We build packing machines for warehouses and small factories and sell them from a catalogue. Many customers have loads too heavy or unsteady for a turntable, so we need a battery-driven stretch wrapper that drives itself round a pallet standing on the floor.

1. We expect to sell 300 a year. Parts and labour may cost €6,000 each, and tooling €20,000 in all. We cut, fold, weld and turn metal. We have no moulding presses, and our longest fold is 2.5 m.
2. It must follow pallet loads of 800 × 1,200 mm and larger, without being set for each size. Loads weigh 150 kg or more and must not be shifted. Some overhang their pallets, so the height at which it follows them must be adjustable.
3. It must wrap from 100 mm above the floor to 2,000 mm.
4. It takes standard film, 500 mm wide and 23 µm thick, on a 76 mm core. Rolls are up to 250 mm across and 18 kg. It must stretch film by at least 250%, have a lower setting for weak film, and cut the film when done.
5. With the steering straight, it may be 2,000 mm long, 1,300 mm wide and 2,850 mm high. It may weigh 450 kg. On delivery it must pass a doorway 2,000 mm high with its wiring connected.
6. It works indoors on dry concrete, with slopes up to 1.5%.
7. Supply is 24 V, with 1,050 W of motors in all. A charge must last five hours' work, and charging from a 230 V socket may take 14 hours.
8. It must wrap at 0.5 m/s or more. People walk nearby, so touching anything in its path must stop it before a rigid part arrives.
9. Whatever comes down must stop on meeting a foot. If its suspension fails, it may drop 100 mm at most.
10. One person must be able to steer and push it by hand, even with flat batteries.

**Design reasoning**

## What the numbers ask

Film 500 mm wide must reach 2,000 mm, so a film carriage has to climb at least 1.4 m. With a full roll I estimate it at 85 kg, or 834 N. I take 400 kg for the whole machine when sizing the drive.

A 1.5% slope takes 59 N and rolling about 78 N. Starting at 0.6 m/s² adds 240 N.

The load must steer the machine without being pushed away. At 150 kg, every 250 N of push needs a floor friction of 250 / (150 × 9.81) = 0.17.

## Choices that shape the machine

| Question | Chosen | Rejected | Why |
|---|---|---|---|
| Following the load | Sprung feeler wheel that turns the front bogie | Distance sensors and a steering motor | Travel, stretch and lift take 500 + 350 + 200 W, the whole 1,050 W |
| Stretching film | Motor-driven geared rollers | Rollers turned by the film | At an estimated 7.6 Nm, the load would feel 7.6 / 0.04 = 190 N more pull |
| Lifting | Roller chain | Screw, 20 mm core, 5 mm lead | 67 mm/s needs 800 rpm; at 1.9 m long it whirls near 675 |
| Passing the door | Mast that folds forward | Telescopic mast | It needs a second set of guides and another chain for a move made once |
| Large covers | Vacuum-formed ABS | Injection moulding | A tool for a hood nearly 1 m long would exceed the tooling money |

## Staying on its wheels

The carriage hangs about 340 mm behind the rear axle and pulls back with 834 × 0.34 = 284 Nm. Two batteries of 31 kg stand on average 310 mm ahead of the axle and give back 189 Nm. A 31 kg steel block on the nose adds 169 Nm.

With the carriage raised, I estimate the centre of mass 157 mm ahead of the axle and 816 mm high. The front wheels would lift at 9.81 × 157 / 816 = 1.9 m/s². The drive is set to 0.6, and to 1.2 for braking, which in reverse tips the machine the same way. The spring brake's own stop in reverse has to be worked out and kept below 1.9.

## Driving and following

A bought transaxle with a differential drives two 250 mm wheels. Its 2 × 17 / 0.125 = 272 N covers the steady 137 N. Starting takes 377 N, against a peak of 720 N.

The bogie turns 655 mm ahead on two 30206 taper roller bearings. A spring of 4.4 N/mm steers it right, towards the load. Straight ahead it is stretched 135 mm at a 71 mm lever, which gives 42 Nm. The feeler stands 170 mm ahead of the kingpin, so it presses with about 250 N.

Let go at left lock, the spring releases ½ × 4.4 × (179² − 67²) / 1,000 = 61 J. A polyurethane buffer takes this in about 31 mm, with a peak near 2 × 61 / 0.0315 = 3.9 kN. The 40 × 40 × 3 arm then sees 4,000 × 119 / 5,100 = 93 MPa at its flange. On its way there the arm could hurt someone, so before release the steering needs a damper that slows its swing to the right. Its size has to be worked out, as the feeler must still follow a corner.

The feeler's spindle can be turned over in its block. The wheel's middle stands at 92 mm or, turned over, at five heights from 309 to 397 mm.

## Mast and lift

Two folded halves of 3 mm sheet, 2,177 mm long, make the mast and suit the 2.5 m press brake. A trolley runs inside on eight acetal rollers. The carriage hangs 310 mm behind the lift chain, which loads the upper and lower pairs with 834 × 310 / 192 = 1,347 N, or 673 N a roller. Eccentric studs set them to the welded track.

The worm gearmotor gives 35 Nm at a 30.5 mm sprocket radius, or 1.15 kN against 834 N. The full 1,700 mm takes 32 s: 1,550 mm at 67 mm/s, and the last 150 mm at 17 mm/s.

If the chain goes slack, a sprung lever swings into a toothed rack. The largest gap between ledges, at the fold's pad, is 81 mm.

## Film path

A 72-tooth wheel on the slow roller and an 18-tooth pinion on the fast one stretch film by 300%. Sliding the fast roller's two pinions along their key engages 69 and 21 teeth, for 229%. At 300%, the fast roller turns at 375 rpm and delivers π × 0.08 × 375 / 60 = 1.57 m/s. A sprung dancer governs it, so feed follows demand at corners. A solenoid blade cuts the film.

## Making 300 a year

| Pieces | Material | Process | What it asks of the shape |
|---|---|---|---|
| Chassis, bogie plates, mast, carriage frame | S235 | Laser, fold, weld | Stock gauges, open bends |
| Cross arm, counterweight, feeler block | S235 | Saw, drill | Stock bar sections |
| Kingpin, front axle, roller journals | S355 | Turn | Shoulders for bearings |
| Spindles, spring posts, guide studs | 11SMnPb30 | Turn | Round bar, few diameters |
| Pinions and wheel hubs | C45 | Turn, hob, broach | Plain keyed bores |
| Large gear wheels | Acetal | Turn, hob | Bolted to steel hubs; run dry |
| Guide rollers, roll hubs | Acetal | Turn | Round, plain steps and grooves |
| Idler tubes | Aluminium 6063-T6 | Face, bore | Drawn tube |
| Hood, tub | ABS | Vacuum form, rout | Even 3 mm sheet, draft |
| Bumper | Spring steel, rubber | Cut, roll, form | One continuous bow |

Batteries, motors, wheels, chain, switches and drives are bought. Gear cutting and vacuum forming have to be bought in.

## Stopping, and keeping cables whole

A sprung bow surrounds the nose. About 160 mm lies between its inner face and the tiller's fork. The tiller parks vertical: leaning 11.5° forward, its top would stand only 8 mm behind the bow and touch a wall while the machine still brakes. Its two gas struts hold it against its stop with 2 × 350 × 0.0225 = 15.8 Nm; its own weight, an estimated 5 kg, pulls it forward with 5 × 9.81 × 0.065 = 3.2 Nm. Two contactors in series and both brakes hang on a two-channel relay. Bumper, door, foot plate, stop button and brake release all lie in its loop.

Cables are tied up the mast and reach the carriage through an energy chain, with a steel fence between them and the lift chain. At the fold they hang in a loose loop, so nothing is unplugged.

## Building and servicing

The welded chassis gets its transaxle, then the bogie from below. Trolley, chain and cables go into the mast on the bench. A hatch reaches the chain's connecting links. The mast is then bolted between its cheeks, and the hood goes on. The carriage, also built on a bench, hooks on and takes two bolts from above. The tiller comes last.

## Check against the brief

1. **Cost: not costed.** Spring steering, the bought transaxle, folded steel and formed covers serve it. Parts, labour and the forming tools have to be priced before release.
2. **Following: to be tested** on the smallest pallet. **Not shifting 150 kg: to be tested** on smooth floors. **Adjustable height: met**, at six heights from 92 to 397 mm, though at 309 mm the spindle's lifting knob hangs only 7 mm above the floor; there it has to be unscrewed, which leaves 39 mm.
3. **Wrapping height: to be tested** at the bottom; on its roll the film spans 76 to 2,276 mm, but stretching narrows it, and only 24 mm is spare below. If it loses more, roll and rollers have to sit lower.
4. **Roll size: to be tested**; as it is lowered, a 250 mm roll passes the screws on the carriage's cover by only about 0.5 mm, so these have to move. **Stretch: to be tested**; the ratios give 300 and 229%, but I estimate 5 to 7.6 Nm against 8 Nm rated. **Cutting: to be tested.**
5. **Size: met**, 1,802 × 1,143 × 2,570 mm over the door handle, feeler and beacon, of 2,000 × 1,300 × 2,850. **Doorway: met**, about 1,190 mm folded, of 2,000. **Mass: to be tested**; I expect 350 to 400 kg.
6. **Slope: met**, 137 N needed of 272 N, plus a film pull that I estimate from the dancer's spring at up to 60 N.
7. **24 V and 1,050 W: met.** **Five hours: to be tested**; 2,640 Wh allows a mean of 528 W, or 422 W with the usual fifth kept back. **Charging: to be tested**; 110 Ah at 10 A takes 11 hours before the final stage.
8. **Speed: met**, 0.6 m/s against 0.5. **Low obstacles: to be tested**; the switches open after 4 mm, and stopping in the other 153 mm needs a mean of 0.6² / (2 × 0.153) = 1.18 m/s², and more with the relay's delay. **Tall obstacles: to be tested** with the low ones; the upright tiller's buttons, its foremost part, stand 642 − 478 = 164 mm behind the bow's outside, so a wall leaves the same 153 mm to stop in. **Above the bow: missed.** What starts higher than 122 mm, like a table's edge, meets the tiller first, which needs a switched guard of its own. **Beside the bow: missed.** The feeler's wheel and arm reach out beyond it and have no switch. Before release they need a sprung guard ahead of them, switched in the relay's loop and with room to stop; how it clears the load at corners has to be worked out.
9. **Foot: to be tested**; the switches open after 1.5 mm of the plate's 8 mm. **Drop: to be tested**; the racks allow 81 mm, but the catch needs a drop test.
10. **Hand steering: to be tested** at standstill, where the tyres' scrub adds to it; the spring's 42 Nm takes 42 / 0.45 = 93 N at the upright tiller's grips, or 42 / 1.05 = 40 N with it pulled down. **Pushing: to be tested**; a handle frees the brake, but the gearbox drags.

The transaxle can reach 1.5 m/s. That would outrun the bumper and could tip the machine at full lock, so those speeds stay locked except on fenced floors, with corners held to 0.7 m/s.

The model still lacks the steering damper, the feeler's sprung guard and the tiller's guard.

design.py (build123d, millimetres) builds the pieces and their assembly, and ends with product, the parts list, where each made piece names the folder of its shop programs. Its other words: bodies: what moves as one, the first standing still; joins: how the copies of a body hold; joints: a tree, each at 0 in the pose drawn; stops: copies that meet at the end of a range; loops: pins that close a linkage; couples: gears, screws, belts and cables; followers: pushed along until they touch; rolls: how it runs on the floor; springs: their two ends; cables: drawn only; order: each copy with the way it comes from, and how far; show: about six seconds of the product at work; along: threaded on before the wire is fixed; bends: pressed aside as the other moves; yearly: how many are made in a year; spec: the ratings, loads, sizes and flows of such a product; drives: what moves each axis; tools: tool points with their payload. Part 1 of 6:

FILE: design.py
"""Self-propelled pallet wrapping robot. +y is forward (the tiller end); the origin lies on the floor under the rear axle."""
import math
from functools import cache

from build123d import *


T15, T2, T3, T5, T6, T8, T10, T12 = 1.52, 1.9, 3.04, 4.76, 6.35, 7.94, 9.53, 12.7  # the shop's sheet gauges
BEND_R = {T15: 2, T2: 2, T3: 4, T5: 6}  # inside radius on the brake
PITCH = {3: 0.5, 4: 0.7, 5: 0.8, 6: 1, 8: 1.25, 10: 1.5, 12: 1.75, 20: 2.5}
CLEAR = {3: 3.4, 4: 4.5, 5: 5.5, 6: 6.6, 8: 9, 10: 11, 12: 13.5}
K5 = 0.01  # a ground k5 seat's oversize in a ball bearing
X, Y, Z = Vector(1, 0, 0), Vector(0, 1, 0), Vector(0, 0, 1)
UP, DOWN, RIGHT, LEFT, FORE, AFT = (0, 0, 0), (180, 0, 0), (0, 90, 0), (0, -90, 0), (-90, 0, 0), (90, 0, 0)  # where a piece's +z points
SIDES = (1, -1)
OUT = {1: RIGHT, -1: LEFT}
FRONT = Plane((0, 0, 0), (1, 0, 0), (0, -1, 0))  # sketches in x and z, extruded aft
LOW = (Align.CENTER, Align.CENTER, Align.MIN)
HIGH = (Align.CENTER, Align.CENTER, Align.MAX)


# ---------------------------------------------------------------- drawing aids
def at(x=0, y=0, z=0, way=UP, turn=0):
    return Location((x, y, z), way) * Rot(0, 0, turn)


def polar(radius, angle, centre=(0, 0)):
    return centre[0] + radius * math.cos(math.radians(angle)), centre[1] + radius * math.sin(math.radians(angle))


def mirrored(half):
    """A symmetric outline from its right half."""
    return [*half, *((-p[0], *p[1:]) for p in half[::-1] if p[0])]


def outline(*corners):
    """A flat face through corners (x, y) or (x, y, radius)."""
    points, ends = [Vector(c[0], c[1]) for c in corners], []
    for k, (p, c) in enumerate(zip(points, corners)):
        a, b = (points[k - 1] - p).normalized(), (points[(k + 1) % len(points)] - p).normalized()
        r, half = c[2] if len(c) > 2 else 0, math.radians(a.get_angle(b)) / 2
        ends.append((p + a * (r / math.tan(half)), p + (a + b).normalized() * (r / math.sin(half) - r), p + b * (r / math.tan(half))) if r else (p, None, p))
    edges = []
    for (start, middle, end), following in zip(ends, ends[1:] + ends[:1]):
        if middle is not None:
            edges.append(Edge.make_three_point_arc(start, middle, end))
        if (following[0] - end).length > 1e-6:
            edges.append(Edge.make_line(end, following[0]))
    face = Face(Wire(edges))
    return face if face.normal_at().Z > 0 else -face


def folded(t, *corners):
    """The section of a folded sheet that lies to the left of the line through corners; a third number is that bend's inside radius."""
    points, near, far = [Vector(c[0], c[1]) for c in corners], [], []
    for k, (p, c) in enumerate(zip(points, corners)):
        a, b = (p - points[k - 1] if k else points[1] - p).normalized(), (points[k + 1] - p if k + 1 < len(points) else p - points[k - 1]).normalized()
        q, left = p + Z.cross(a + b) * (t / (1 + a.dot(b))), a.cross(b).Z > 0
        r = 0 if k in (0, len(points) - 1) else c[2] if len(c) > 2 else BEND_R[t]
        near.append((p.X, p.Y, r and r + t * left))
        far.append((q.X, q.Y, r and r + t * (not left)))
    return outline(*near, *far[::-1])


def holes(d, *places):
    with Locations(*places):
        Circle(d / 2, mode=Mode.SUBTRACT)


def window(x0, x1, y0, y1, r=0):
    add(outline((x0, y0, r), (x1, y0, r), (x1, y1, r), (x0, y1, r)), mode=Mode.SUBTRACT)


def block(x0, x1, y0, y1, z0, z1, mode=Mode.ADD):
    with Locations(((x0 + x1) / 2, (y0 + y1) / 2, (z0 + z1) / 2)):
        Box(abs(x1 - x0), abs(y1 - y0), abs(z1 - z0), mode=mode)


def boss(d, height, *places):
    with Locations(*places):
        Cylinder(d / 2, height, align=LOW)


def bore(d, depth, *places):
    """Holes that go in against each place's +z."""
    with Locations(*places):
        Cylinder(d / 2, depth, align=HIGH, mode=Mode.SUBTRACT)


def tapped(d, depth, *places):
    """Blind tapped holes, drilled three pitches deeper."""
    core, deep = (d - PITCH[d]) / 2, depth + 3 * PITCH[d]
    tool = Solid.revolve(Plane.XZ * outline((0, 0), (d / 2, 0), (d / 2, -depth), (core, -depth), (core, -deep), (0, -deep - 0.6 * core)), 360, Axis.Z)
    with Locations(*places):
        add(tool, mode=Mode.SUBTRACT)


def turned(*profile):
    """Revolves a half section, given as (diameter, z) or (diameter, z, radius), about z."""
    add(Solid.revolve(Plane.XZ * outline(*((p[0] / 2, *p[1:]) for p in profile)), 360, Axis.Z))


def prism(sides, across, z0, z1, mode=Mode.ADD):
    add(Solid.extrude(Pos(0, 0, z0) * outline(*(polar(across / 2 / math.cos(math.pi / sides), 360 * k / sides) for k in range(sides))), (0, 0, z1 - z0)), mode=mode)


def thread(male, d, start, end, pitch=None):
    return {"male": male, "d": d, "pitch": pitch or PITCH[d], "from": list(start), "to": list(end)}


# ---------------------------------------------------------------- standard parts
HEXAGON = {3: (5.5, 2, 2.4), 4: (7, 2.8, 3.2), 5: (8, 3.5, 4.7), 6: (10, 4, 5.2), 8: (13, 5.3, 6.8), 10: (16, 6.4, 8.4), 12: (18, 7.5, 10.8), 20: (30, 12.5, 18)}  # across flats, head, nut
BUTTON = {3: (5.7, 1.65, 2), 4: (7.6, 2.2, 2.5), 5: (9.5, 2.75, 3), 6: (10.5, 3.3, 4), 8: (14, 4.4, 5), 10: (17.5, 5.5, 6)}  # head, height, key
WASHER = {6: (6.4, 12, 1.6), 8: (8.4, 16, 1.6), 10: (10.5, 20, 2), 12: (13, 24, 2.5), 20: (21, 37, 3), 24: (25, 44, 4)}
WEDGE, WEDGE_T = {8: (8.7, 13.5), 10: (10.7, 16.6), 12: (13, 19.5)}, 2.5  # wedge-locking washer pairs
WELD_NUT = {5: (10, 4), 6: (11, 5), 10: (17, 8)}  # DIN 929: across flats, height
CLINCH = {4: (5.4, 7.9), 5: (6.4, 8.7)}  # hole, outside
CIRCLIP = {8: (7.6, 0.8, 3.2, 1.5, 1.2, 2.4, 1.8), 12: (11.5, 1, 3.3, 1.8, 1.7, 3.4, 3.3), 20: (19, 1.2, 4, 2.6, 2, 4, 3.6)}  # DIN 471


def make_button_screw(d, length):
    head, high, key = BUTTON[d]
    with BuildPart() as screw:
        turned((0, -length), (d - 1, -length), (d, 0.5 - length), (d, 0), (head, 0), (head, 0.15 * high), (0.8 * head, 0.6 * high), (1.25 * key, high), (0, high))
        prism(6, key, 0.4 * high, high, Mode.SUBTRACT)
    return screw.part


def make_socket_screw(d, length):
    head, key = {4: (7, 3), 5: (8.5, 4), 6: (10, 5), 8: (13, 6)}[d]
    with BuildPart() as screw:
        turned((0, -length), (d - 1, -length), (d, 0.5 - length), (d, 0), (head, 0), (head, 0.9 * d), (head - 0.2 * d, d), (0, d))
        prism(6, key, 0.45 * d, d, Mode.SUBTRACT)
    return screw.part


def make_bolt(d, length):
    with BuildPart() as bolt:
        turned((0, -length), (d - 1.2, -length), (d, 0.6 - length), (d, 0), (0, 0))
        prism(6, HEXAGON[d][0], 0, HEXAGON[d][1])
    return bolt.part


def make_set_screw(d, length):
    with BuildPart() as screw:
        turned((0, -length), (d - 1.2, -length), (d, 0.6 - length), (d, 0), (0, 0))
        prism(6, d / 2, -d / 2, 0, Mode.SUBTRACT)
    return screw.part


def make_tapping_screw():
    with BuildPart() as screw:
        turned((0, -9.5), (0.7, -9.5), (3.5, -6.7), (3.5, 0), (6.6, 0), (6.6, 1.7), (4.5, 2.9), (0, 2.9))
    return screw.part


def make_shoulder_screw(d, length):
    m, below, head, high = {8: (6, 11, 13, 5.5), 10: (8, 13, 16, 7)}[d]  # ISO 7379
    with BuildPart() as screw:
        turned((0, -below), (m, -below), (m, 0), (d - 0.03, 0), (d - 0.03, length), (head, length), (head, length + high), (0, length + high))
        prism(6, d / 2, length + high / 2, length + high, Mode.SUBTRACT)
    return screw.part


def make_nut(d, locking=False):
    across, _, high = HEXAGON[d]
    with BuildPart() as nut:
        prism(6, across, 0, high)
        if locking:
            boss(0.85 * across, 1.8 if d == 4 else 0.3 * d, at(z=high))
        bore(d, 3 * d, at(z=2 * d))
    return nut.part


def make_ring(inside, outside, high):
    """A washer, a spacer, or a spring as it is fitted."""
    with BuildPart() as ring:
        turned((inside, 0), (outside, 0), (outside, high), (inside, high))
    return ring.part


def make_rod(d, length):
    with BuildPart() as rod:
        boss(d, length, at(z=-length))
    return rod.part


def make_circlip(d):
    groove, t, lug, back, hole, wide, gap = CIRCLIP[d]
    inner, across = groove / 2, (gap + wide) / 2
    with BuildPart() as ring:
        with BuildSketch() as flat:
            with Locations((0, 0.2 * back)):
                Circle(inner + 0.8 * back)
            with Locations((-across, -0.6 * inner), (across, -0.6 * inner)):
                Rectangle(wide, inner + lug, align=(Align.CENTER, Align.MAX))
            Circle(inner + lug, mode=Mode.INTERSECT)
            Circle(inner, mode=Mode.SUBTRACT)
            Rectangle(gap, inner + 2 * lug, align=(Align.CENTER, Align.MAX), mode=Mode.SUBTRACT)
            fillet(flat.vertices(), 0.15 * back)
            holes(hole, *((s * across, -math.sqrt((inner + lug - hole) ** 2 - across ** 2)) for s in SIDES))
        extrude(amount=t)
    return ring.part


def make_key(width, high, length):
    """DIN 6885 A, along x, standing on z = 0."""
    with BuildPart() as key:
        with BuildSketch():
            SlotOverall(length, width)
        extrude(amount=high)
        chamfer(key.faces().sort_by(Axis.Z)[0].edges() + key.faces().sort_by(Axis.Z)[-1].edges(), 0.3)
    return key.part


def make_grommet(hole, panel):
    with BuildPart() as grommet:
        turned((hole - 5, -panel - 2), (hole + 6, -panel - 2, 1), (hole + 6, -panel), (hole, -panel), (hole, 0), (hole + 6, 0), (hole + 6, 2, 1), (hole - 5, 2))
    return grommet.part


def make_proximity_sensor(reach):
    """M12 x 1; its face is at z = -reach and its hexagon bears on z = 0."""
    with BuildPart() as sensor:
        turned((0, -reach), (12, -reach), (12, 0), (0, 0))
        prism(6, 17, 0, 4)
        turned((0, 4), (11, 4), (11, 18), (6, 22), (0, 22))
    return sensor.part


SWITCH_L, SWITCH_H, SWITCH_T, SWITCH_HOLES = 49, 24, 17, (-12.7, 12.7)
SWITCH_REACH, SWITCH_TRAVEL = 25.5, 5.5  # its free plunger's tip, and how far that goes in; it changes over after 0.5


def make_limit_switch():
    """The case of a basic switch, lying on z = 0, with its plunger along +y."""
    with BuildPart() as switch:
        with BuildSketch():
            RectangleRounded(SWITCH_L, SWITCH_H, 3)
            holes(4.3, *((x, 0) for x in SWITCH_HOLES))
        extrude(amount=SWITCH_T)
        boss(11, 6, at(0, SWITCH_H / 2, SWITCH_T / 2, FORE))
        bore(7.1, 18, at(0, SWITCH_H / 2 + 6, SWITCH_T / 2, FORE))
    return switch.part


def make_gland():
    """M16 x 1.5; its thread points to -z."""
    with BuildPart() as gland:
        turned((0, -8), (16, -8), (16, 0), (15, 0), (15, 25), (0, 25))
        prism(6, 19, 0, 3.5)
        prism(6, 19, 6, 19)
        bore(10.2, 33, at(z=25))
    return gland.part


def make_p_clip(d, m):
    """For a cable or a loom d across, along y; its foot lies on z = 0, with the screw's hole at the origin."""
    x, r = d / 2 + 8, d / 2 + 1.5
    with BuildPart() as clip:
        block(-5, x, -5, 5, 0, 2)
        boss(2 * r, 10, at(x, -5, r, FORE))
        bore(d + 0.2, 10, at(x, 5, r, FORE))
        bore(CLEAR[m], 2, at(z=2))
    return clip.part


WAVE_D, WAVE_T, WAVE_HIGH = (39.2, 46.6), 0.6, 2.2  # the wave washer for a 6204, at its working height


def make_wave_washer():
    wave = (WAVE_HIGH - WAVE_T) / 2
    rims = [Edge.make_spline([(*polar(d / 2, a), wave + wave * math.cos(math.radians(3 * a))) for a in range(0, 360, 10)], periodic=True) for d in WAVE_D]
    with BuildPart() as washer:
        extrude(Face.make_surface_from_curves(*rims), amount=WAVE_T, dir=Z)
    return washer.part


def make_o_ring(inside, cord):
    with BuildPart() as ring:
        Torus((inside + cord) / 2, cord / 2)
    return ring.part


def make_necked_pin(length):
    """DIN 1469, 6 across; the neck under its top takes the hook of a spring."""
    with BuildPart() as pin:
        turned((0, 0), (5, 0), (6, 1), (6, length - 3.6), (3.2, length - 3.6), (3.2, length - 1.6), (6, length - 1.6), (6, length), (0, length))
    return pin.part


def make_push_button():
    """For a 22.3 hole; the panel's face is z = 0."""
    with BuildPart() as button:
        turned((0, -30), (21, -30), (22, -20), (22, 0), (29, 0), (29, 7, 2), (23, 7), (23, 6), (22, 6), (22, 8, 1), (0, 8))
    return button.part


def make_panel_nut(d, across, high):
    with BuildPart() as nut:
        prism(6, across, 0, high)
        bore(d, high, at(z=high))
    return nut.part


def make_dowel(d, length):
    with BuildPart() as dowel:
        turned((0, 0), (0.8 * d, 0), (d, 0.1 * d), (d, length - 0.1 * d), (0.8 * d, length), (0, length))
    return dowel.part


def make_clinch_nut(d):
    hole, outside = CLINCH[d]
    with BuildPart() as nut:
        turned((d, -0.9), (hole, -0.9), (hole, 0), (outside, 0), (outside, 2), (d, 2))
    return nut.part


def make_star_knob(d, m, stud):
    """Its boss stands on z = 0 and its stud points down."""
    with BuildPart() as knob:
        turned((0, 0), (0.36 * d, 0), (0.4 * d, 0.2 * d), (d, 0.3 * d), (d, 0.5 * d, 0.07 * d), (0, 0.54 * d))
        with PolarLocations(0.62 * d, 7):
            Cylinder(0.19 * d, 2 * d, mode=Mode.SUBTRACT)
        boss(m, stud, at(z=-stud))
    return knob.part


# ---------------------------------------------------------------- chassis
DECK_Z, HALF, REAR, SILL_Z = 265, 321, -150, 30  # deck's top, half width, rear edge; lower edge of the skirts
UNDER = DECK_Z - T6
CORNER_R = 30
DECK_EDGE = [(HALF, REAR, CORNER_R), (HALF, 566, 140), (205, 752, 130), (0, 806, 500)]
AXLE_Z, WHEEL_D, WHEEL_W, WHEEL_X = 125, 250, 80, 310
BOX_X = 267  # the drive box between the wheels
TUNNELS, TUNNEL_Z = ((152, 313), (447, 600)), (208, 205)  # fork tunnels: from, to; undersides
ARCH_R, ARCH_FLAT, FENDER_X, TAIL_Z = 130.5, 25, 346, 172
ARCH_OUT = ARCH_R + T3
ARM_NOTCH = (392, 145, 204)  # in the right skirt, for the feeler arm: from y, z0, z1
EARTH_BOLT = (182, 188)  # on the left skirt: the stud for a strap that bleeds off the film's static charge
VENT = (130, 255, 222)  # openings in the rear wall: x0, x1, sill
KINGPIN_Y = 655
MAST_X, MAST_REAR, MAST_FRONT, MAST_FOOT, MAST_TOP = 110, -182, 8, 272, 2449
FOLD_Y, FOLD_Z, LOCK_Y, LOCK_Z = -16, 702, -74, 672  # the mast's pivot and its lock bolts
CHEEK_X, CHEEK_REAR, CHEEK_FRONT = MAST_X + T15 + 0.1, -135, 28  # a shim each side, chosen by gauge, takes up the welded mast's width
STOP_TOP = FOLD_Z + FOLD_Y - MAST_FRONT
GUSSET_Y = -60
AXLE_PAD_X, AXLE_PAD_Y, AXLE_PAD_Z = 205, 38, 190  # the transaxle's feet
BATTERY, BATTERY_Y, BATTERY_RODS = (330, 172, 220), (221, 399), (122, 498)
DRIVE_X, DRIVE_Y, DRIVE_HOLES = -238, (110, 255, 400), (-60, 60)  # traction, lift and stretch drives
POWER_X, CONTACTOR_Y, FUSE_Y, RELAY_Y, POWER_HOLES = 228, 85, 195, 300, (-38, 38)
CONTACTORS = [(x, CONTACTOR_Y) for x in (POWER_X, 174)]  # in series
ISOLATOR, ISOLATOR_KEY_Z = (262, -49), 75  # its key stands in the opening of the tub's right side
POWER_UNITS = [*CONTACTORS, *((POWER_X, y) for y in (FUSE_Y, RELAY_Y)), ISOLATOR]
BRAKE_HANDLE = (235, 205)  # x, z in the rear wall: pulled and turned, it holds the transaxle's brake off and the safety loop open
LOOM_CLIP = (-28, 150, DECK_Z + BATTERY[2] + 12)  # on the battery clamp; from here the mast's cables hang in a loop that lets it fold
WEIGHT, WEIGHT_Y, WEIGHT_BOLTS = (490, 100, 80), 560, (-60, 60)  # it keeps the steered wheels down when the carriage is at the top
TUB_SCREWS = [(s * x, y) for s in SIDES for x, y in ((215, -116), (293, 230), (293, 500), (188, 715))]
DECK_GROMMETS = [(-130, 70), (130, 70), (-75, 655), (125, 690)]
LEVER_ANGLE, LEVER_R, LOCK = 25, 80, 50  # steering lever: right of ahead, spring radius; steering lock each way
LEVER_W = 30
LEFT_BUFFER = polar(75, 90 - LEVER_ANGLE + LOCK - 1 + math.degrees(math.asin(30 / 75)), (0, KINGPIN_Y))  # it cushions the last degree to the left, where a hand steers against the spring
BULKHEAD_KNEE, BULKHEAD_END = (165, 280), (HALF - T5, TUNNELS[1][0] - 8)
BULKHEAD_WING = at(*BULKHEAD_END, turn=math.degrees(math.atan2(BULKHEAD_END[1] - BULKHEAD_KNEE[1], BULKHEAD_END[0] - BULKHEAD_KNEE[0])))  # x runs out along its right wing
# Let go at left lock, the bogie swings right with 61 J. From 45 degrees on, the feeler's arm presses a buffer in by half its length, which takes that up with about 4 kN.
ARM_BUFFER, ARM_BUFFER_STUD = (50, 63), 9  # across and long
ARM_BUFFER_BACK, ARM_BUFFER_TURN = 56, 10  # its seat: back from the wing's end, and turned square to the arm
SPRING_ANCHOR = (268, 425)
# Round a pallet the steering falls to between 11 and 19 degrees along each side, and rises to 38 at each corner. The sensor loses the lever at CORNER_STEER: four pulses a lap.
CORNER_STEER, SENSOR_R, CORNER_SETTING = 25, 54, 6  # the radius of its slot, and the degrees that this gives each way
CORNER_ANGLE = 90 - LEVER_ANGLE - CORNER_STEER + math.degrees(math.asin(LEVER_W / 2 / SENSOR_R))
CORNER_SENSOR = polar(SENSOR_R, CORNER_ANGLE, (0, KINGPIN_Y))


def make_deck():
    with BuildPart() as deck:
        with BuildSketch():
            add(outline(*mirrored(DECK_EDGE)))
            holes(76.3, (0, KINGPIN_Y))
            holes(25, *DECK_GROMMETS)
            SlotArc(Edge.make_three_point_arc(*(polar(SENSOR_R, CORNER_ANGLE + k * CORNER_SETTING, (0, KINGPIN_Y)) for k in (-1, 0, 1))), 12.3, mode=Mode.SUBTRACT)
            holes(CLEAR[10], SPRING_ANCHOR)
            holes(8, LEFT_BUFFER, *((0, y) for y in BATTERY_RODS), *((x, WEIGHT_Y) for x in WEIGHT_BOLTS))
            holes(5, *TUB_SCREWS, *((DRIVE_X, y + d) for y in DRIVE_Y for d in DRIVE_HOLES), *((x, y + d) for x, y in POWER_UNITS for d in POWER_HOLES))
        extrude(amount=T6)
    return deck.part


def make_nose_plate():
    """It doubles the deck round the head tube, and the two straight edges of its window stop the bogie's horn."""
    corner = polar(BEAM_X, -LOCK)
    with BuildPart() as plate:
        with BuildSketch():
            add(outline(*mirrored([(274, TUNNELS[1][1] + 3 - KINGPIN_Y, 10), (191, 98, 50)])))
            with BuildSketch(mode=Mode.SUBTRACT):
                add(outline(*mirrored([corner, polar(120, 90 - LOCK, corner), (0, 140)])))
                Circle(HORN_Y + 19, mode=Mode.INTERSECT)
            holes(76.3, (0, 0))
            holes(13, *((x, y - KINGPIN_Y) for x, y in TUB_SCREWS if y > KINGPIN_Y))
            holes(34, *((x, y - KINGPIN_Y) for x, y in DECK_GROMMETS[2:]))
        extrude(amount=T12)
    return plate.part


def make_drive_box():
    with BuildPart() as box:
        with BuildSketch(Plane.XY.offset(SILL_Z)):
            add(folded(T5, (-BOX_X, TUNNELS[0][0]), (-BOX_X, REAR), (BOX_X, REAR), (BOX_X, TUNNELS[0][0])))
        extrude(amount=UNDER - SILL_Z)
        with BuildSketch(Plane.YZ):  # the transaxle comes up these slots
            add(outline((-29, 0), (29, 0), (29, AXLE_Z + 29, 29), (-29, AXLE_Z + 29, 29)))
        extrude(amount=HALF, both=True, mode=Mode.SUBTRACT)
        for s in SIDES:
            block(s * VENT[0], s * VENT[1], REAR, REAR + T5, VENT[2], UNDER, Mode.SUBTRACT)
        bore(12.5, T5, at(BRAKE_HANDLE[0], REAR, BRAKE_HANDLE[1], AFT))
    return box.part


def make_skirt(notched=False):
    front, (y0, y1), floor = TUNNELS[1][0], TUNNELS[0], TUNNEL_Z[0] + T3
    with BuildPart() as skirt:
        with BuildSketch(Plane.YZ):
            add(outline((75, SILL_Z), (front, SILL_Z), (front, UNDER), (75, UNDER)))
            add(outline((0, 0), (ARCH_FLAT + ARCH_OUT, 0), (ARCH_FLAT + ARCH_OUT, AXLE_Z + ARCH_OUT, ARCH_OUT), (0, AXLE_Z + ARCH_OUT)), mode=Mode.SUBTRACT)
            window(y0 + T3, y1 - T3, floor, DECK_Z)
            if notched:
                add(outline((ARM_NOTCH[0], ARM_NOTCH[1], 4), (front, ARM_NOTCH[1]), (front, ARM_NOTCH[2]), (ARM_NOTCH[0], ARM_NOTCH[2], 4)), mode=Mode.SUBTRACT)
            else:
                holes(CLEAR[8], EARTH_BOLT)
        extrude(amount=T5)
    return skirt.part


def make_corner_skirt(side=1):
    with BuildPart() as skirt:
        with BuildSketch(Plane.XY.offset(TAIL_Z)):
            add(folded(T3, (BOX_X - 3.2, REAR), (HALF, REAR, CORNER_R - T3), (HALF, -45)))
        extrude(amount=UNDER - TAIL_Z)
        with BuildSketch(Plane.YZ):
            with Locations((0, AXLE_Z)):
                Circle(ARCH_OUT)
            window(REAR, REAR + CORNER_R + 0.5, 0, DECK_Z)  # the arch ends short of the roll
        extrude(amount=HALF, mode=Mode.SUBTRACT)
        if side < 0:
            mirror(about=Plane.YZ, mode=Mode.REPLACE)
    return skirt.part


def make_fender(side=1, spare=0):
    """spare moves the slanted edge out, so that a square cut straddles it."""
    start, lean = polar(ARCH_OUT, 145, (0, AXLE_Z)), 55  # the band begins behind the wheel, 55 degrees from its top
    top, tangent = AXLE_Z + ARCH_OUT, ARCH_OUT * math.tan(math.radians(lean / 2))
    with BuildPart() as fender:
        with BuildSketch(Plane.YZ.offset(BOX_X)):
            add(folded(T3, (ARCH_FLAT + ARCH_OUT, SILL_Z), (ARCH_FLAT + ARCH_OUT, top, ARCH_R), (-tangent, top, ARCH_R), polar(4, 180 + lean, start)))
        extrude(amount=FENDER_X - BOX_X)
        with BuildSketch():  # the flare runs out towards the rear
            add(outline((HALF + 1 + spare, -120), (FENDER_X + 1 + spare, -120), (FENDER_X + 1 + spare, ARCH_FLAT)))
        extrude(amount=DECK_Z, mode=Mode.SUBTRACT)
        if side < 0:
            mirror(about=Plane.YZ, mode=Mode.REPLACE)
    return fender.part


def make_tunnel(k):
    (y0, y1), floor = TUNNELS[k], TUNNEL_Z[k]
    with BuildPart() as tunnel:
        with BuildSketch(Plane.YZ):
            add(folded(T3, (y0, UNDER), (y0, floor), (y1, floor), (y1, UNDER)))
        extrude(amount=HALF if k else HALF - T5, both=True)
        if k:  # its ends follow the deck's nose
            with BuildSketch():
                for s in SIDES:
                    add(outline((s * HALF, 480), (s * HALF, 555, 100), (s * 292, y1 - 10), (s * 292, y1), (s * (HALF + 5), y1), (s * (HALF + 5), 480)))
            extrude(amount=DECK_Z, mode=Mode.SUBTRACT)
    return tunnel.part


def make_bulkhead():
    """It stands back from the steering bogie's swing."""
    (x, y), (knee, back) = BULKHEAD_END, BULKHEAD_KNEE
    with BuildPart() as bulkhead:
        with BuildSketch(Plane.XY.offset(SILL_Z)):
            add(folded(T5, (-x, y), (-knee, back), (knee, back), (x, y)))
        extrude(amount=TUNNEL_Z[0] - SILL_Z)
        with Locations(BULKHEAD_WING * at(z=ARM_NOTCH[1])):
            Box(2 * (ARM_BUFFER_BACK + T10), 20, 100, align=LOW, mode=Mode.SUBTRACT)
    return bulkhead.part


def make_buffer_seat():
    """It is welded across the end of the bulkhead's cut-out, so that the blow runs along the sheet."""
    with BuildPart() as seat:
        with BuildSketch():
            RectangleRounded(ARM_BUFFER[0] + 6, ARM_BUFFER[0] + 6, 5)
            holes(10, (0, 0))
        extrude(amount=T10)
    return seat.part


def make_arm_buffer():
    d, length = ARM_BUFFER
    with BuildPart() as buffer:
        turned((0, -ARM_BUFFER_STUD), (10, -ARM_BUFFER_STUD), (10, 0), (d, 0), (d, length, 6), (0, length))
    return buffer.part


def make_axle_bracket():
    with BuildPart() as bracket:
        with BuildSketch(FRONT):
            add(folded(T5, (-42, UNDER - AXLE_PAD_Z), (-42, 0), (42, 0), (42, UNDER - AXLE_PAD_Z)))
        extrude(amount=56, both=True)
        bore(CLEAR[10], T5, *(at(0, s * AXLE_PAD_Y, T5) for s in SIDES))
    return bracket.part


def make_mast_cheek():
    with BuildPart() as cheek:
        with BuildSketch(Plane.YZ):
            add(outline((CHEEK_REAR, DECK_Z), (CHEEK_FRONT + 2, DECK_Z), (CHEEK_FRONT + 2, 718, 10), (CHEEK_REAR, 740, 8)))
            holes(18.2, (FOLD_Y, FOLD_Z))
            holes(CLEAR[12], (LOCK_Y, LOCK_Z))
            with Locations((-84, 710)):
                SlotOverall(26, 8, rotation=90, mode=Mode.SUBTRACT)
        extrude(amount=T8)
    return cheek.part


def make_cheek_shim():
    """Its fork lies round the mast's stop and the weld there."""
    with BuildPart() as shim:
        with BuildSketch(Plane.YZ):
            add(outline((LOCK_Y - 20, STOP_TOP - 38, 5), (CHEEK_FRONT, STOP_TOP - 38, 3), (CHEEK_FRONT, FOLD_Z + 15, 3), (LOCK_Y - 20, FOLD_Z + 15, 5)))
            window(MAST_FRONT - 8, CHEEK_FRONT, STOP_TOP - 28, STOP_TOP + 8)
            holes(18.5, (FOLD_Y, FOLD_Z))
            holes(CLEAR[12], (LOCK_Y, LOCK_Z))
        extrude(amount=T15 / 2, both=True)
    return shim.part


def make_gusset():
    with BuildPart() as gusset:
        with BuildSketch(FRONT):
            add(outline((0, 0), (120, 0), (120, 15), (15, 230), (0, 230)))
        extrude(amount=T6 / 2, both=True)
    return gusset.part


def make_mast_stop():
    """The mast bears on its back when upright and on its top when folded."""
    with BuildPart() as bar:
        block(-10, 10, 0, 20, -20, 0)
    return bar.part


def make_battery_rail():
    with BuildPart() as rail:
        with BuildSketch(FRONT):
            add(outline((0, 0), (20, 0), (20, 3), (3, 3), (3, 20), (0, 20)))
        extrude(amount=170, both=True)
    return rail.part


def make_battery():
    length, width, high = BATTERY
    with BuildPart() as battery:
        with BuildSketch():
            RectangleRounded(length, width, 8)
        extrude(amount=high)
        boss(18, 8, *(at(s * 125, 0, high) for s in SIDES))
        bore(8, 14, *(at(s * 125, 0, high + 8) for s in SIDES))
    return battery.part


def make_cable_lug():
    with BuildPart() as lug:
        with BuildSketch():
            add(outline((-8, -8, 7), (8, -8, 7), (8, 14, 4), (-8, 14, 4)))
            holes(8.4, (0, 0))
        extrude(amount=1.6)
        boss(9, 14, at(0, 13, 4.6, FORE))
    return lug.part


def make_battery_clamp():
    half = (BATTERY_RODS[1] - BATTERY_RODS[0]) / 2
    with BuildPart() as clamp:
        with BuildSketch(FRONT):
            add(folded(T3, (-28, 20), (-28, 0), (28, 0), (28, 20)))
        extrude(amount=half + 14, both=True)
        bore(CLEAR[8], T3, *(at(0, s * half, T3) for s in SIDES))
        bore(CLEAR[5], T3, at(LOOM_CLIP[0], LOOM_CLIP[1] - sum(BATTERY_Y) / 2, LOOM_CLIP[2] - DECK_Z - BATTERY[2], LEFT))
    return clamp.part


def make_motor_drive():
    with BuildPart() as drive:
        block(-42, 42, -68, 68, 0, 4)
        block(-42, 42, -50, 50, 4, 32)
        for x in range(-36, 10, 9):  # cooling fins
            block(x - 1.5, x + 1.5, -50, 50, 32, 44)
        block(22, 40, -44, 44, 32, 44)  # terminals
        bore(CLEAR[5], 4, *(at(0, y, 4) for y in DRIVE_HOLES))
    return drive.part


def make_footed_unit(width, high):
    """Contactor, fuse box, safety relay or terminal box on two feet."""
    with BuildPart() as unit:
        block(-width / 2, width / 2, -46, 46, 0, 4)
        block(-width / 2, width / 2, -29, 29, 4, high)
        boss(10, 8, *(at(0, s * 17, high) for s in SIDES))
        bore(CLEAR[5], 4, *(at(0, y, 4) for y in POWER_HOLES))
    return unit.part


def make_isolator():
    """Its key points to the right."""
    case = make_footed_unit(40, 100)
    with BuildPart() as isolator:
        add(case)
        boss(22, 20, at(20, 0, ISOLATOR_KEY_Z, RIGHT))
        block(40, 52, -4, 4, ISOLATOR_KEY_Z - 18, ISOLATOR_KEY_Z + 18)
    return isolator.part


def make_brake_handle():
    """A T handle on an M12 x 1 sleeve; the wall's face is z = 0."""
    with BuildPart() as handle:
        turned((0, -40), (8, -40), (8, -20), (12, -20), (12, 0), (18, 0), (18, 4), (8, 4), (8, 24), (0, 24))
        boss(12, 56, at(-28, 0, 28, RIGHT))
    return handle.part


def make_counterweight():
    with BuildPart() as weight:
        Box(*WEIGHT, align=LOW)
        bore(CLEAR[8], WEIGHT[2], *(at(x, 0, WEIGHT[2]) for x in WEIGHT_BOLTS))
    return weight.part


# ---------------------------------------------------------------- transaxle and rear wheels
HUB_IN, HUB_OUT, SHAFT_D = 280, 334, 25  # the wheel's seat on its half shaft, with a DIN 6885 key 8 x 7
MOTOR_Y, MOTOR_Z = 112, 125
# Pulled aft, the brake's lever forces a switch in the safety loop open before the brake lets go: nothing runs until the handle is back.
RELEASE_X, RELEASE_SECTION, RELEASE_SWING = BRAKE_HANDLE[0], (5, 12), 8  # the lever
RELEASE_Y, RELEASE_Z = 85, 178  # the seat of its switch


def make_transaxle():
    tail = RELEASE_X - RELEASE_SECTION[0] / 2 - 0.1
    with BuildPart() as axle:
        with BuildSketch(Plane.YZ.offset(-70)):  # gear case with the differential
            add(outline((-78, AXLE_Z - 76, 66), (MOTOR_Y + 54, AXLE_Z - 52, 46), (MOTOR_Y + 54, AXLE_Z + 52, 46), (-78, AXLE_Z + 76, 66)))
        extrude(amount=90)
        boss(50, 2 * (HUB_IN - 8), at(8 - HUB_IN, 0, AXLE_Z, RIGHT))
        boss(100, 175, at(20, MOTOR_Y, MOTOR_Z, RIGHT))  # motor
        boss(84, tail - 195, at(195, MOTOR_Y, MOTOR_Z, RIGHT))  # spring-applied brake
        bore(12.1, 20, at(tail, MOTOR_Y, MOTOR_Z, RIGHT))
        for s in SIDES:
            block(s * (AXLE_PAD_X - 18), s * (AXLE_PAD_X + 18), -22, 22, AXLE_Z, AXLE_PAD_Z)
            block(s * (AXLE_PAD_X - 18), s * (AXLE_PAD_X + 18), -52, 52, AXLE_PAD_Z - 14, AXLE_PAD_Z)
            bore(CLEAR[10], 14, *(at(s * AXLE_PAD_X, t * AXLE_PAD_Y, AXLE_PAD_Z) for t in SIDES))
            bore(30.1, 120, at(s * (HUB_IN - 8), 0, AXLE_Z, OUT[s]))
    return axle.part


def make_brake_lever():
    """Its pivot is the x axis."""
    (thick, wide), reach = RELEASE_SECTION, BRAKE_HANDLE[1] - MOTOR_Z
    with BuildPart() as lever:
        with BuildSketch(Plane.YZ):
            Circle(wide)
            with Locations((0, reach / 2)):
                SlotCenterToCenter(reach, wide, rotation=90)
        extrude(amount=thick / 2, both=True)
        boss(12, 20, at(-thick / 2, way=LEFT))
    return lever.part


def make_release_lug():
    """It hangs under the deck, carries the brake lever's switch and stops the Bowden cable's sheath."""
    with BuildPart() as lug:
        with BuildSketch(FRONT):
            add(outline(*mirrored([(13, RELEASE_Z - 12, 5), (13, UNDER)])))
            holes(12, (0, RELEASE_Z))
            holes(2.5, (0, BRAKE_HANDLE[1]))
        extrude(amount=-T6)
    return lug.part


def make_half_shaft():
    with BuildPart() as shaft:
        turned((0, HUB_IN - 127.9), (30, HUB_IN - 127.9), (30, HUB_IN), (SHAFT_D - 0.02, HUB_IN), (SHAFT_D - 0.02, HUB_OUT - 1.5), (SHAFT_D - 2, HUB_OUT - 0.5), (0, HUB_OUT - 0.5))
        with BuildSketch(Plane.YZ.offset(SHAFT_D / 2 - 4)):
            with Locations((0, (HUB_IN + HUB_OUT) / 2)):
                SlotOverall(40, 8, rotation=90)
        extrude(amount=5, mode=Mode.SUBTRACT)
        bore(8, 22, at(z=HUB_OUT - 0.5))
    return shaft.part


def make_rear_rim():
    """A dished aluminium centre with five ribs; +z is outward from the wheel's middle."""
    inner, outer = HUB_IN - WHEEL_X, HUB_OUT - WHEEL_X
    with BuildPart() as rim:
        turned((SHAFT_D, inner), (48, inner), (48, -14), (164, -14, 4), (168, -38), (182, -38), (182, 39, 2), (170, 39, 2), (150, -6, 8), (50, -6, 4), (42, outer, 3), (SHAFT_D, outer))
        for k in range(5):
            with BuildSketch(Plane.XZ.rotated((0, 0, 72 * k + 18))):
                add(outline((19, -8), (80, -8), (84, 32), (60, 14, 30), (19, 20)))
            extrude(amount=2.5, both=True)
        block(0, SHAFT_D / 2 + 3.3, -4, 4, inner, outer, Mode.SUBTRACT)
    return rim.part


def make_hub_washer():
    with BuildPart() as washer:
        with BuildSketch():
            Circle(19)
            holes(CLEAR[8], (0, 0))
        extrude(amount=T3)
    return washer.part


def make_ribbed_tyre(d, width, seat, grooves):
    step = 0.76 * width / grooves
    tread = [p for k in range(grooves) for z in [step * (k - (grooves - 1) / 2)] for p in ((d, z - 1.5), (d - 7, z - 1), (d - 7, z + 1), (d, z + 1.5))]
    with BuildPart() as tyre:
        turned((seat, 2 - width / 2), (seat + 12, -width / 2, 4), (d - 22, -width / 2, 8), (d, 0.08 * width - width / 2, 2), *tread, (d, width / 2 - 0.08 * width, 2), (d - 22, width / 2, 8), (seat + 12, width / 2, 4), (seat, width / 2 - 2))
    return tyre.part


# ---------------------------------------------------------------- hood and tub
SKIN = 3  # wall of the vacuum-formed covers
HOOD_FOOT = 228  # the hood's skirt runs down to here on its forming tool
NOTCH_X, NOTCH_Y, NOTCH_R = 142, 50, 20  # the opening for the mast
FORMED_PLAY = 0.1  # the free side of a formed sheet may stand out by this much
NOSE_Y, NOSE_LEAN, NOSE_SCREWS = 811, math.degrees(math.atan(1 / 15)), [*((x, 312) for x in (-81, -27, 27, 81)), (-27, 249), (27, 249)]
NOSE_TAB, NOSE_TAB_R = (45, 238), 6  # half width, lower edge
BACK_Y, BACK_Z, BACK_LEAN, BACK_SCREW_X, BACK_SCREW_Z = -151, 504, math.degrees(math.atan(1 / 20)), 172, 535
NOSE = at(0, NOSE_Y, DECK_Z, (NOSE_LEAN, 0, 0))  # the flat of the nose, and of the back
BACK = at(0, BACK_Y, BACK_Z, (-BACK_LEAN, 0, 0))
NOSE_SEATS = [NOSE * at(x, 0, z - DECK_Z, FORE) for x, z in NOSE_SCREWS]
BACK_SEATS = [BACK * at(s * BACK_SCREW_X, 0, BACK_SCREW_Z - BACK_Z, AFT) for s in SIDES]
CROWN_X, CROWN = 84, at(0, 87, 659, (7.5, 0, 0))  # the two screws in front of the mast
CROWN_SEATS = [CROWN * at(s * CROWN_X) for s in SIDES]
HOOD_SEATS = NOSE_SEATS + BACK_SEATS + CROWN_SEATS
# The hood's right half, rib by rib from the middle of its back to the middle of its nose. Each rib is a control polygon:
# rim, shoulder, foot of the flank, crease, crest, valley, crown, mast edge.
HOOD_RIBS = [
    [(0, -160, 452), (0, -150, 524), (0, -149, 544), (0, -147, 584), (0, -124, 588), (0, -108, 591), (0, -92, 595), (0, -78, 600)],
    [(130, -160, 452), (130, -150, 524), (130, -149, 544), (130, -147, 584), (120, -120, 589), (100, -103, 592), (75, -88, 596), (45, -76, 602)],
    [(205, -160, 452), (205, -150, 524), (205, -149, 544), (205, -147, 584), (190, -116, 590), (165, -95, 594), (125, -80, 597), (70, -70, 603)],
    [(238, -160, 452), (236, -150, 524), (234, -147, 584), (234, -144, 644), (224, -112, 642), (197, -84, 599), (145, -69, 599), (82, -61, 604)],
    [(296, -160, 452), (291, -150, 530), (284, -147, 595), (278, -143, 650), (244, -104, 660), (206, -70, 603), (152, -57, 602), (88, -51, 606)],
    [(346, -159, 449), (338, -149, 530), (331, -145, 590), (316, -139, 638), (255, -86, 670), (211, -53, 609), (155, -43, 606), (91, -40, 609)],
    [(345, -90, 441), (337, -84, 535), (333, -80, 610), (317, -72, 674), (256, -42, 682), (213, -22, 621), (156, -19, 614), (92, -24, 616)],
    [(343, 40, 434), (335, 40, 535), (331, 40, 615), (315, 40, 690), (256, 40, 690), (213, 40, 643), (155, 28, 636), (90, 5, 632)],
    [(340, 170, 428), (332, 170, 520), (328, 160, 590), (308, 150, 672), (258, 150, 677), (212, 135, 654), (150, 95, 657), (86, 38, 650)],
    [(339, 255, 424), (331, 255, 512), (321, 245, 545), (296, 215, 657), (256, 215, 665), (209, 200, 651), (142, 140, 661), (80, 58, 660)],
    [(338, 315, 420), (330, 315, 505), (291, 300, 512), (275, 275, 645), (244, 275, 653), (202, 255, 645), (134, 178, 662), (73, 72, 664)],
    [(336, 440, 409), (328, 440, 484), (281, 440, 490), (263, 430, 618), (232, 420, 624), (186, 370, 628), (120, 235, 660), (63, 86, 668)],
    [(333, 575, 380), (324, 578, 455), (267, 580, 462), (245, 585, 584), (214, 560, 592), (166, 480, 608), (100, 285, 656), (52, 98, 671)],
    [(282, 684, 327), (266, 682, 425), (234, 676, 440), (221, 672, 553), (192, 645, 568), (140, 550, 597), (80, 320, 654), (40, 106, 673)],
    [(222, 770, 266), (208, 759, 402), (202, 754, 430), (194, 744, 526), (166, 700, 550), (110, 592, 590), (62, 342, 653), (30, 112, 675)],
    [(135, 811, 265), (132, 802, 400), (130, 800, 430), (122, 788, 526), (104, 730, 548), (72, 612, 588), (44, 353, 653), (21, 115, 676)],
    [(88, 811, 265), (88, 802, 400), (88, 800, 430), (80, 792, 528), (66, 738, 549), (42, 622, 588), (24, 359, 654), (11, 117, 677)],
    [(0, 811, 265), (0, 802, 400), (0, 800, 430), (0, 794, 528), (0, 742, 549), (0, 626, 588), (0, 362, 654), (0, 118, 677)]]
HOOD_BEAD = [(0, 0), (1, 17), (5, 22), (5.5, 32)]  # the bead along the rim: how far in, how far up
HOOD_TRIM = [(-110, 444), (40, 434), (315, 420), (445, 408), (570, 379), (684, 327), (758, 268), (830, 268)]  # the rim seen from the side
TUB_TOP = [(-110, 456), (445, 419), (570, 390), (684, 338), (745, 288, 5), (830, 288)]  # it ends inside the hood's bead
TUB_EDGE = [(HALF - 2, REAR + 8, 45), (HALF - 2, 562, 140), (203, 748, 130), (0, 801, 500)]
TUB_DRAFT, TUB_R, TUB_HIGH, TUB_FLANGE, TUB_NOTCH = 2.5, 16, 215, 35, 126  # draft in degrees, foot radius
TUB_VENT = [(-105, 368, 5), (-20, 360, 5), (-28, 292, 5)]  # in the right side
TUB_PANEL = [(430, 250), (430, 324), (197, 362, 500), (10, 376, 35), (-58, 250)]  # the sunken panel in each side
TUB_PANEL_DEEP, TUB_BEVEL = 4, 12  # at its rear; it runs out towards the front


def smoothed(points, closed, steps=3):
    """Points on the cubic B-spline of a control polygon."""
    p = [points[-1], *points, *points[:2]] if closed else [points[0] * 2 - points[1], *points, points[-1] * 2 - points[-2]]
    on = lambda k, t: (p[k] * (1 - t) ** 3 + p[k + 1] * (3 * t ** 3 - 6 * t * t + 4) + p[k + 2] * (3 * (t + t * t - t ** 3) + 1) + p[k + 3] * t ** 3) / 6
    return [on(k, i / steps) for k in range(len(p) - 3) for i in range(steps)] + ([] if closed else [points[-1]])


@cache
def hood_rings():
    """The hood's outside as closed rings of points, from the foot of the skirt to a small ring inside the mast's notch."""
    ribs = [[Vector(p) for p in rib] for rib in HOOD_RIBS] + [[Vector(-x, y, z) for x, y, z in rib] for rib in HOOD_RIBS[-2:0:-1]]
    net = []
    for k, (rim, *rest) in enumerate(ribs):
        along = ribs[(k + 1) % len(ribs)][0] - ribs[k - 1][0]
        inward = Vector(-along.Y, along.X).normalized()
        drop = Vector(0, 0, HOOD_FOOT - rim.Z) - inward * 0.04 * (rim.Z - HOOD_FOOT)
        x, y = rest[-1].X * 0.3, (rest[-1].Y + 50) * 0.3
        bead = [rim + inward * i + Z * up for i, up in HOOD_BEAD]
        if rim.Y == NOSE_Y:  # the bead runs out before the flat of the nose
            drop, bead = Vector(0, 1, -15) * (rim.Z - HOOD_FOOT) / 15, [rim + Vector(0, -1, 15) * up / 15 for _, up in HOOD_BEAD]
        net.append(smoothed([rim + drop, rim + drop * 0.3, *bead, *rest, Vector(x, y - 50, 612 + 0.4 * y)], False))
    return [smoothed(list(ring), True) for ring in zip(*net)]


@cache
def hood_body(wall):
    """The solid under the hood's outside (wall = 0) or under its inside."""
    rings, sections = hood_rings(), []
    for i, ring in enumerate(rings):
        under, over, points = rings[max(i - 1, 0)], rings[min(i + 1, len(rings) - 1)], []
        for k, p in enumerate(ring[:len(ring) // 2 + 1]):
            out = (ring[k + 1] - ring[k - 1]).cross(over[k] - under[k]).normalized()
            out = Vector(out.X, out.Y, 0.3) if i == 0 else Vector(0, 0, 1.08) if i == len(rings) - 1 else out
            points.append(p - out * wall)
        sections.append(Edge.make_spline(points, parameters=list(range(len(points)))))
    side = Shell.make_loft([Wire([section]) for section in sections]).face()
    ends = [Face(Wire([section, section.mirror(Plane.YZ)])) for section in (sections[0], sections[-1])]
    return Solid(Shell([side, side.mirror(Plane.YZ), *ends])).fix()

def below(line):
    """All that lies under a line seen from the side."""
    with BuildPart() as cutter:
        with BuildSketch(Plane.YZ):
            add(outline((-200, 200), (line[-1][0], 200), *line[::-1], (-200, line[0][1])))
        extrude(amount=400, both=True)
    return cutter.part


def make_hood():
    with BuildPart() as waste:
        add(below(HOOD_TRIM))
        with BuildSketch(FRONT.offset(-NOSE_Y - 20)):
            add(outline(*mirrored([(*NOSE_TAB, NOSE_TAB_R), (NOSE_TAB[0], HOOD_TRIM[-1][1], NOSE_TAB_R), (NOSE_TAB[0] + 10, HOOD_TRIM[-1][1]), (NOSE_TAB[0] + 10, 300)])))
        extrude(amount=50, mode=Mode.SUBTRACT)
    shell = hood_body(0).cut(hood_body(SKIN), waste.part)
    with BuildPart() as hood:
        add(shell)
        with BuildSketch(Plane.XY.offset(400)):
            with Locations((0, NOTCH_Y - 150)):
                RectangleRounded(2 * NOTCH_X, 300, NOTCH_R)
        extrude(amount=320, mode=Mode.SUBTRACT)
        bore(CLEAR[5], 10, *(seat * at(z=3) for seat in HOOD_SEATS))
    return hood.part


def tub_plan(inset):
    """The outline of the tub's foot, moved in."""
    return outline(*mirrored(TUB_EDGE)).outer_wire().offset_2d(-inset) if inset else outline(*mirrored(TUB_EDGE)).outer_wire()


@cache
def tub_body(wall):
    """The solid within the tub's outside (wall = 0) or its inside."""
    with BuildPart() as body:
        with BuildSketch(Plane.XY.offset(wall)):
            add(Face(tub_plan(wall * (1 - math.tan(math.radians(TUB_DRAFT))))))
        extrude(amount=TUB_HIGH)
        draft(body.faces().filter_by(lambda face: abs(face.normal_at().Z) < 0.5), Plane.XY.offset(wall), -TUB_DRAFT)
        front, rear = TUB_PANEL[0][0], TUB_PANEL[-1][0]
        floor = Plane(at(TUB_EDGE[0][0] - wall, front, 0, (0, TUB_DRAFT, 0), -math.degrees(math.atan2(TUB_PANEL_DEEP, front - rear))) * Plane.YZ.location)
        edge = outline(*((p[0] - front, p[1] - DECK_Z, *p[2:]) for p in TUB_PANEL)).outer_wire()
        if wall:
            edge = edge.offset_2d(wall * math.tan(math.radians(TUB_BEVEL / 2)), Kind.INTERSECTION)
        panel = Solid.extrude_taper(floor * Face(edge), floor.z_dir * 5, TUB_BEVEL - 90)
        add([panel, panel.mirror(Plane.YZ)], mode=Mode.SUBTRACT)
        fillet(body.faces().sort_by(Axis.Z)[0].edges(), TUB_R - wall)
    return body.part


def make_tub():
    keep = Pos(0, 0, -DECK_Z) * below(TUB_TOP)
    with BuildPart() as tub:
        add(tub_body(0))
        add(tub_body(SKIN), mode=Mode.SUBTRACT)
        add(keep, mode=Mode.INTERSECT)
        with BuildSketch():
            add(Face(tub_plan(TUB_FLANGE)))
        extrude(amount=SKIN, mode=Mode.SUBTRACT)
        block(-TUB_NOTCH, TUB_NOTCH, -200, 0, 0, TUB_HIGH, Mode.SUBTRACT)
        with BuildSketch(Plane.YZ.offset(HALF - 20)):
            add(outline(*((y, z - DECK_Z, r) for y, z, r in TUB_VENT)))
        extrude(amount=40, mode=Mode.SUBTRACT)
        bore(CLEAR[6], SKIN, *(at(x, y, SKIN) for x, y in TUB_SCREWS))
    return tub.part


def make_nose_bracket():
    """It stands in front of the tub and carries the hood's nose."""
    half, low = NOSE_TAB[0] - 5, NOSE_TAB[1] + 2 - DECK_Z
    with BuildPart() as bracket:
        with BuildSketch(FRONT):
            add(outline(*mirrored([(half, low, 4), (half, 6, 4), (90, 6, 4), (90, 63, 4)])))
            holes(CLEAR[5], *((x, z - DECK_Z) for x, z in NOSE_SCREWS))
        extrude(amount=T3)
    return bracket.part


def make_nose_stay():
    """From under the deck to the nose's bracket."""
    reach = NOSE_Y + (DECK_Z - UNDER) / 15 - (SKIN + T3) / math.cos(math.radians(NOSE_LEAN))
    with BuildPart() as stay:
        block(5 - NOSE_TAB[0], NOSE_TAB[0] - 5, 755, reach, UNDER - T3, UNDER)
    return stay.part


def make_crown_stay(side=1):
    """From a mast cheek to a screw in the hood's top, which rests on the stay's weld nut."""
    top = -SKIN - WELD_NUT[5][1]
    with BuildPart() as stay:
        with BuildSketch(FRONT.offset(-10)):
            add(folded(T3, (CHEEK_X, -28), (CHEEK_X, top), (CROWN_X - 10, top)))
        extrude(amount=20)
        with BuildSketch(Plane.YZ.offset(CHEEK_X - T3)):
            add(outline((10, -28), (-10, -28), (-78, -15, 3), (-78, -45, 3), (10, -45, 8)))
        extrude(amount=T3)
        bore(CLEAR[5], T3, at(CROWN_X, 0, top))
        if side < 0:
            mirror(about=Plane.YZ, mode=Mode.REPLACE)
    return stay.part


def make_hood_stay(side=1):
    """From a mast cheek to the hood's back."""
    with BuildPart() as stay:
        with BuildSketch(Plane.XY.offset(-15)):
            add(folded(T3, (CHEEK_X + T8, 55), (CHEEK_X + T8, 0), (BACK_SCREW_X + 14, 0)))
        extrude(amount=30)
        bore(CLEAR[5], T3, at(BACK_SCREW_X, 0, 0, AFT))
        if side < 0:
            mirror(about=Plane.YZ, mode=Mode.REPLACE)
    return stay.part


# ---------------------------------------------------------------- steering bogie (its origin is on the floor under the kingpin)
STEER = 23.5
BOGIE = at(0, KINGPIN_Y, 0, turn=-STEER)
BOGIE_X, BOGIE_Y = X.rotate(Axis.Z, -STEER), Y.rotate(Axis.Z, -STEER)
FRONT_Z, FRONT_D, FRONT_W, FRONT_X, FRONT_HUB = 100, 200, 50, 132, 54
FRONT_SLEEVE, FRONT_SHIM = (20, 28.6, FRONT_HUB), (20, 28, 1)  # a wheel's two inner rings with their spacer, and the ring between these and the circlip
TAPER_BORE, TAPER_D, TAPER_T, TAPER_B, TAPER_C = 30, 62, 17.25, 16, 14  # taper roller bearing 30206
HEAD_LOW, HEAD_HIGH = 201, 285  # backs of the two inner rings
# Extension springs are close wound, with no initial tension. Their free and fitted lengths are both the coil's alone; each hook reaches from the drawn coil's end round the neck of its post.
# The steering spring (4.4 N/mm, 216 free, 268 inside its hooks) gives 42 Nm straight ahead and 29 at a pallet's corner, which holds the feeler on the load.
LEVER_FLATS, SPRING_Z, SPRING_D, SPRING_WIRE, SPRING_COILS, SPRING_POST = 21, 375, 50, 6, 35, 30
BEAM_X, BEAM_LOW, BEAM_TOP = 20, 62, 168  # inner faces of the bogie's cheeks
CROSS_Y, CROSS_Z, CROSS = 145, 93, (30, 50)
HORN_Y, BOGIE_GROMMET_Y = 66, 105  # the steering stop, and the cables' way into the bogie
GUARD_X, GUARD_LOW, GUARD_TOP, GUARD_NOSE = 333, 17, 119, 160
GUARD_TAIL = [(GUARD_X, -50), (238, -254), (180, -298)]
BAND_NOSE, BAND_TAIL, BAND_STRAIGHT, BAND_T, BAND_HIGH = 642, 100, 215, 6, 105
BAND_SIDE_R, BAND_ANGLE, BAND_R = 470, 52, 235
BAND_BOLT_Y, BAND_BOLT_Z, LEVER_BOLT_Y, LEVER_BOLT_Z = 114, (40, 96), 203, (76, 100)
TRIP_Y, TRIP_X = 174, 232  # the front face of the bumper's levers, and their tips
TRIP_CASE, TRIP_SHAFT, TRIP_SCREWS = (60, 31, 25), (208, 198), (172, 194)  # a switch, the pivot of its arm, and its screws
# Each arm is set on its shaft 3 into its 4 mm of pre-travel and lies on its lever, so the contacts open after 4 mm at the bow's nose; the upright tiller's buttons are 164 behind the bow's outside.
TRIP_ROLLER_D, TRIP_ROLLER = 14, (254, TRIP_Y + 7)  # the arm swings on for 35, more than the bow's whole stroke gives
REST_X, REST_SCREW_L = 261, 35  # a screw in each lever rests on the cross arm and keeps that setting
HOUSING_X, HOUSING_FRONT, HOUSING_SCREWS = (72, 250), (262, 226), (95, 225)
TILLER_Y, TILLER_Z, TILLER_LEAN, TILLER_DROP = 385, 150, 0, 65
STRUT_TOP, STRUT_FOOT, STRUT_X = (260, 172), (423, 112), 56
POST_X, POST_BOLTS, ARM_Z = 223, (27, 107), 178  # the feeler arm's seat
ARM_ANGLE, FEELER_R, OUTER_Z, CRANK = 15, 655, 208, (405, 535)
ARM = BOGIE * at(turn=ARM_ANGLE)
ARM_Y = Y.rotate(Axis.Z, ARM_ANGLE - STEER)
FEELER_D, FEELER_W, FEELER_Z, FEELER_HUB, FEELER_RIM = 320, 115, 92, (76, 164), 186
SPINDLE_TOP, BLOCK_Z = 362, (173, 228)
CLAMP_SCREWS = [(s * 15, t * 15) for s in SIDES for t in SIDES]


def make_head_tube():
    low, high, seat = HEAD_LOW + TAPER_T, HEAD_HIGH - TAPER_T, TAPER_D - 0.06  # the cups are pressed in
    with BuildPart() as tube:
        turned((TAPER_D + 1.6, HEAD_LOW + 1), (74, HEAD_LOW + 1), (76, HEAD_LOW + 2), (76, HEAD_HIGH - 2), (74, HEAD_HIGH - 1), (TAPER_D + 1.6, HEAD_HIGH - 1), (seat, HEAD_HIGH - 1.8),
               (seat, high), (54, high), (54, low), (seat, low), (seat, HEAD_LOW + 1.8))
    return tube.part


def make_taper_cup():
    with BuildPart() as cup:
        turned((49, 0), (TAPER_D, 0), (TAPER_D, TAPER_C), (56, TAPER_C))
    return cup.part


def make_taper_cone():
    with BuildPart() as cone:
        turned((TAPER_BORE, TAPER_T - TAPER_B), (49 + (TAPER_T - TAPER_B) / 2 - 0.06, TAPER_T - TAPER_B), (55.94, TAPER_C), (44, TAPER_C + 1), (44, TAPER_T), (TAPER_BORE, TAPER_T))
    return cone.part


FLATS_Z, KINGPIN_TOP, KINGPIN_THREAD = HEAD_HIGH - 1, HEAD_HIGH + T12 + 30, 26
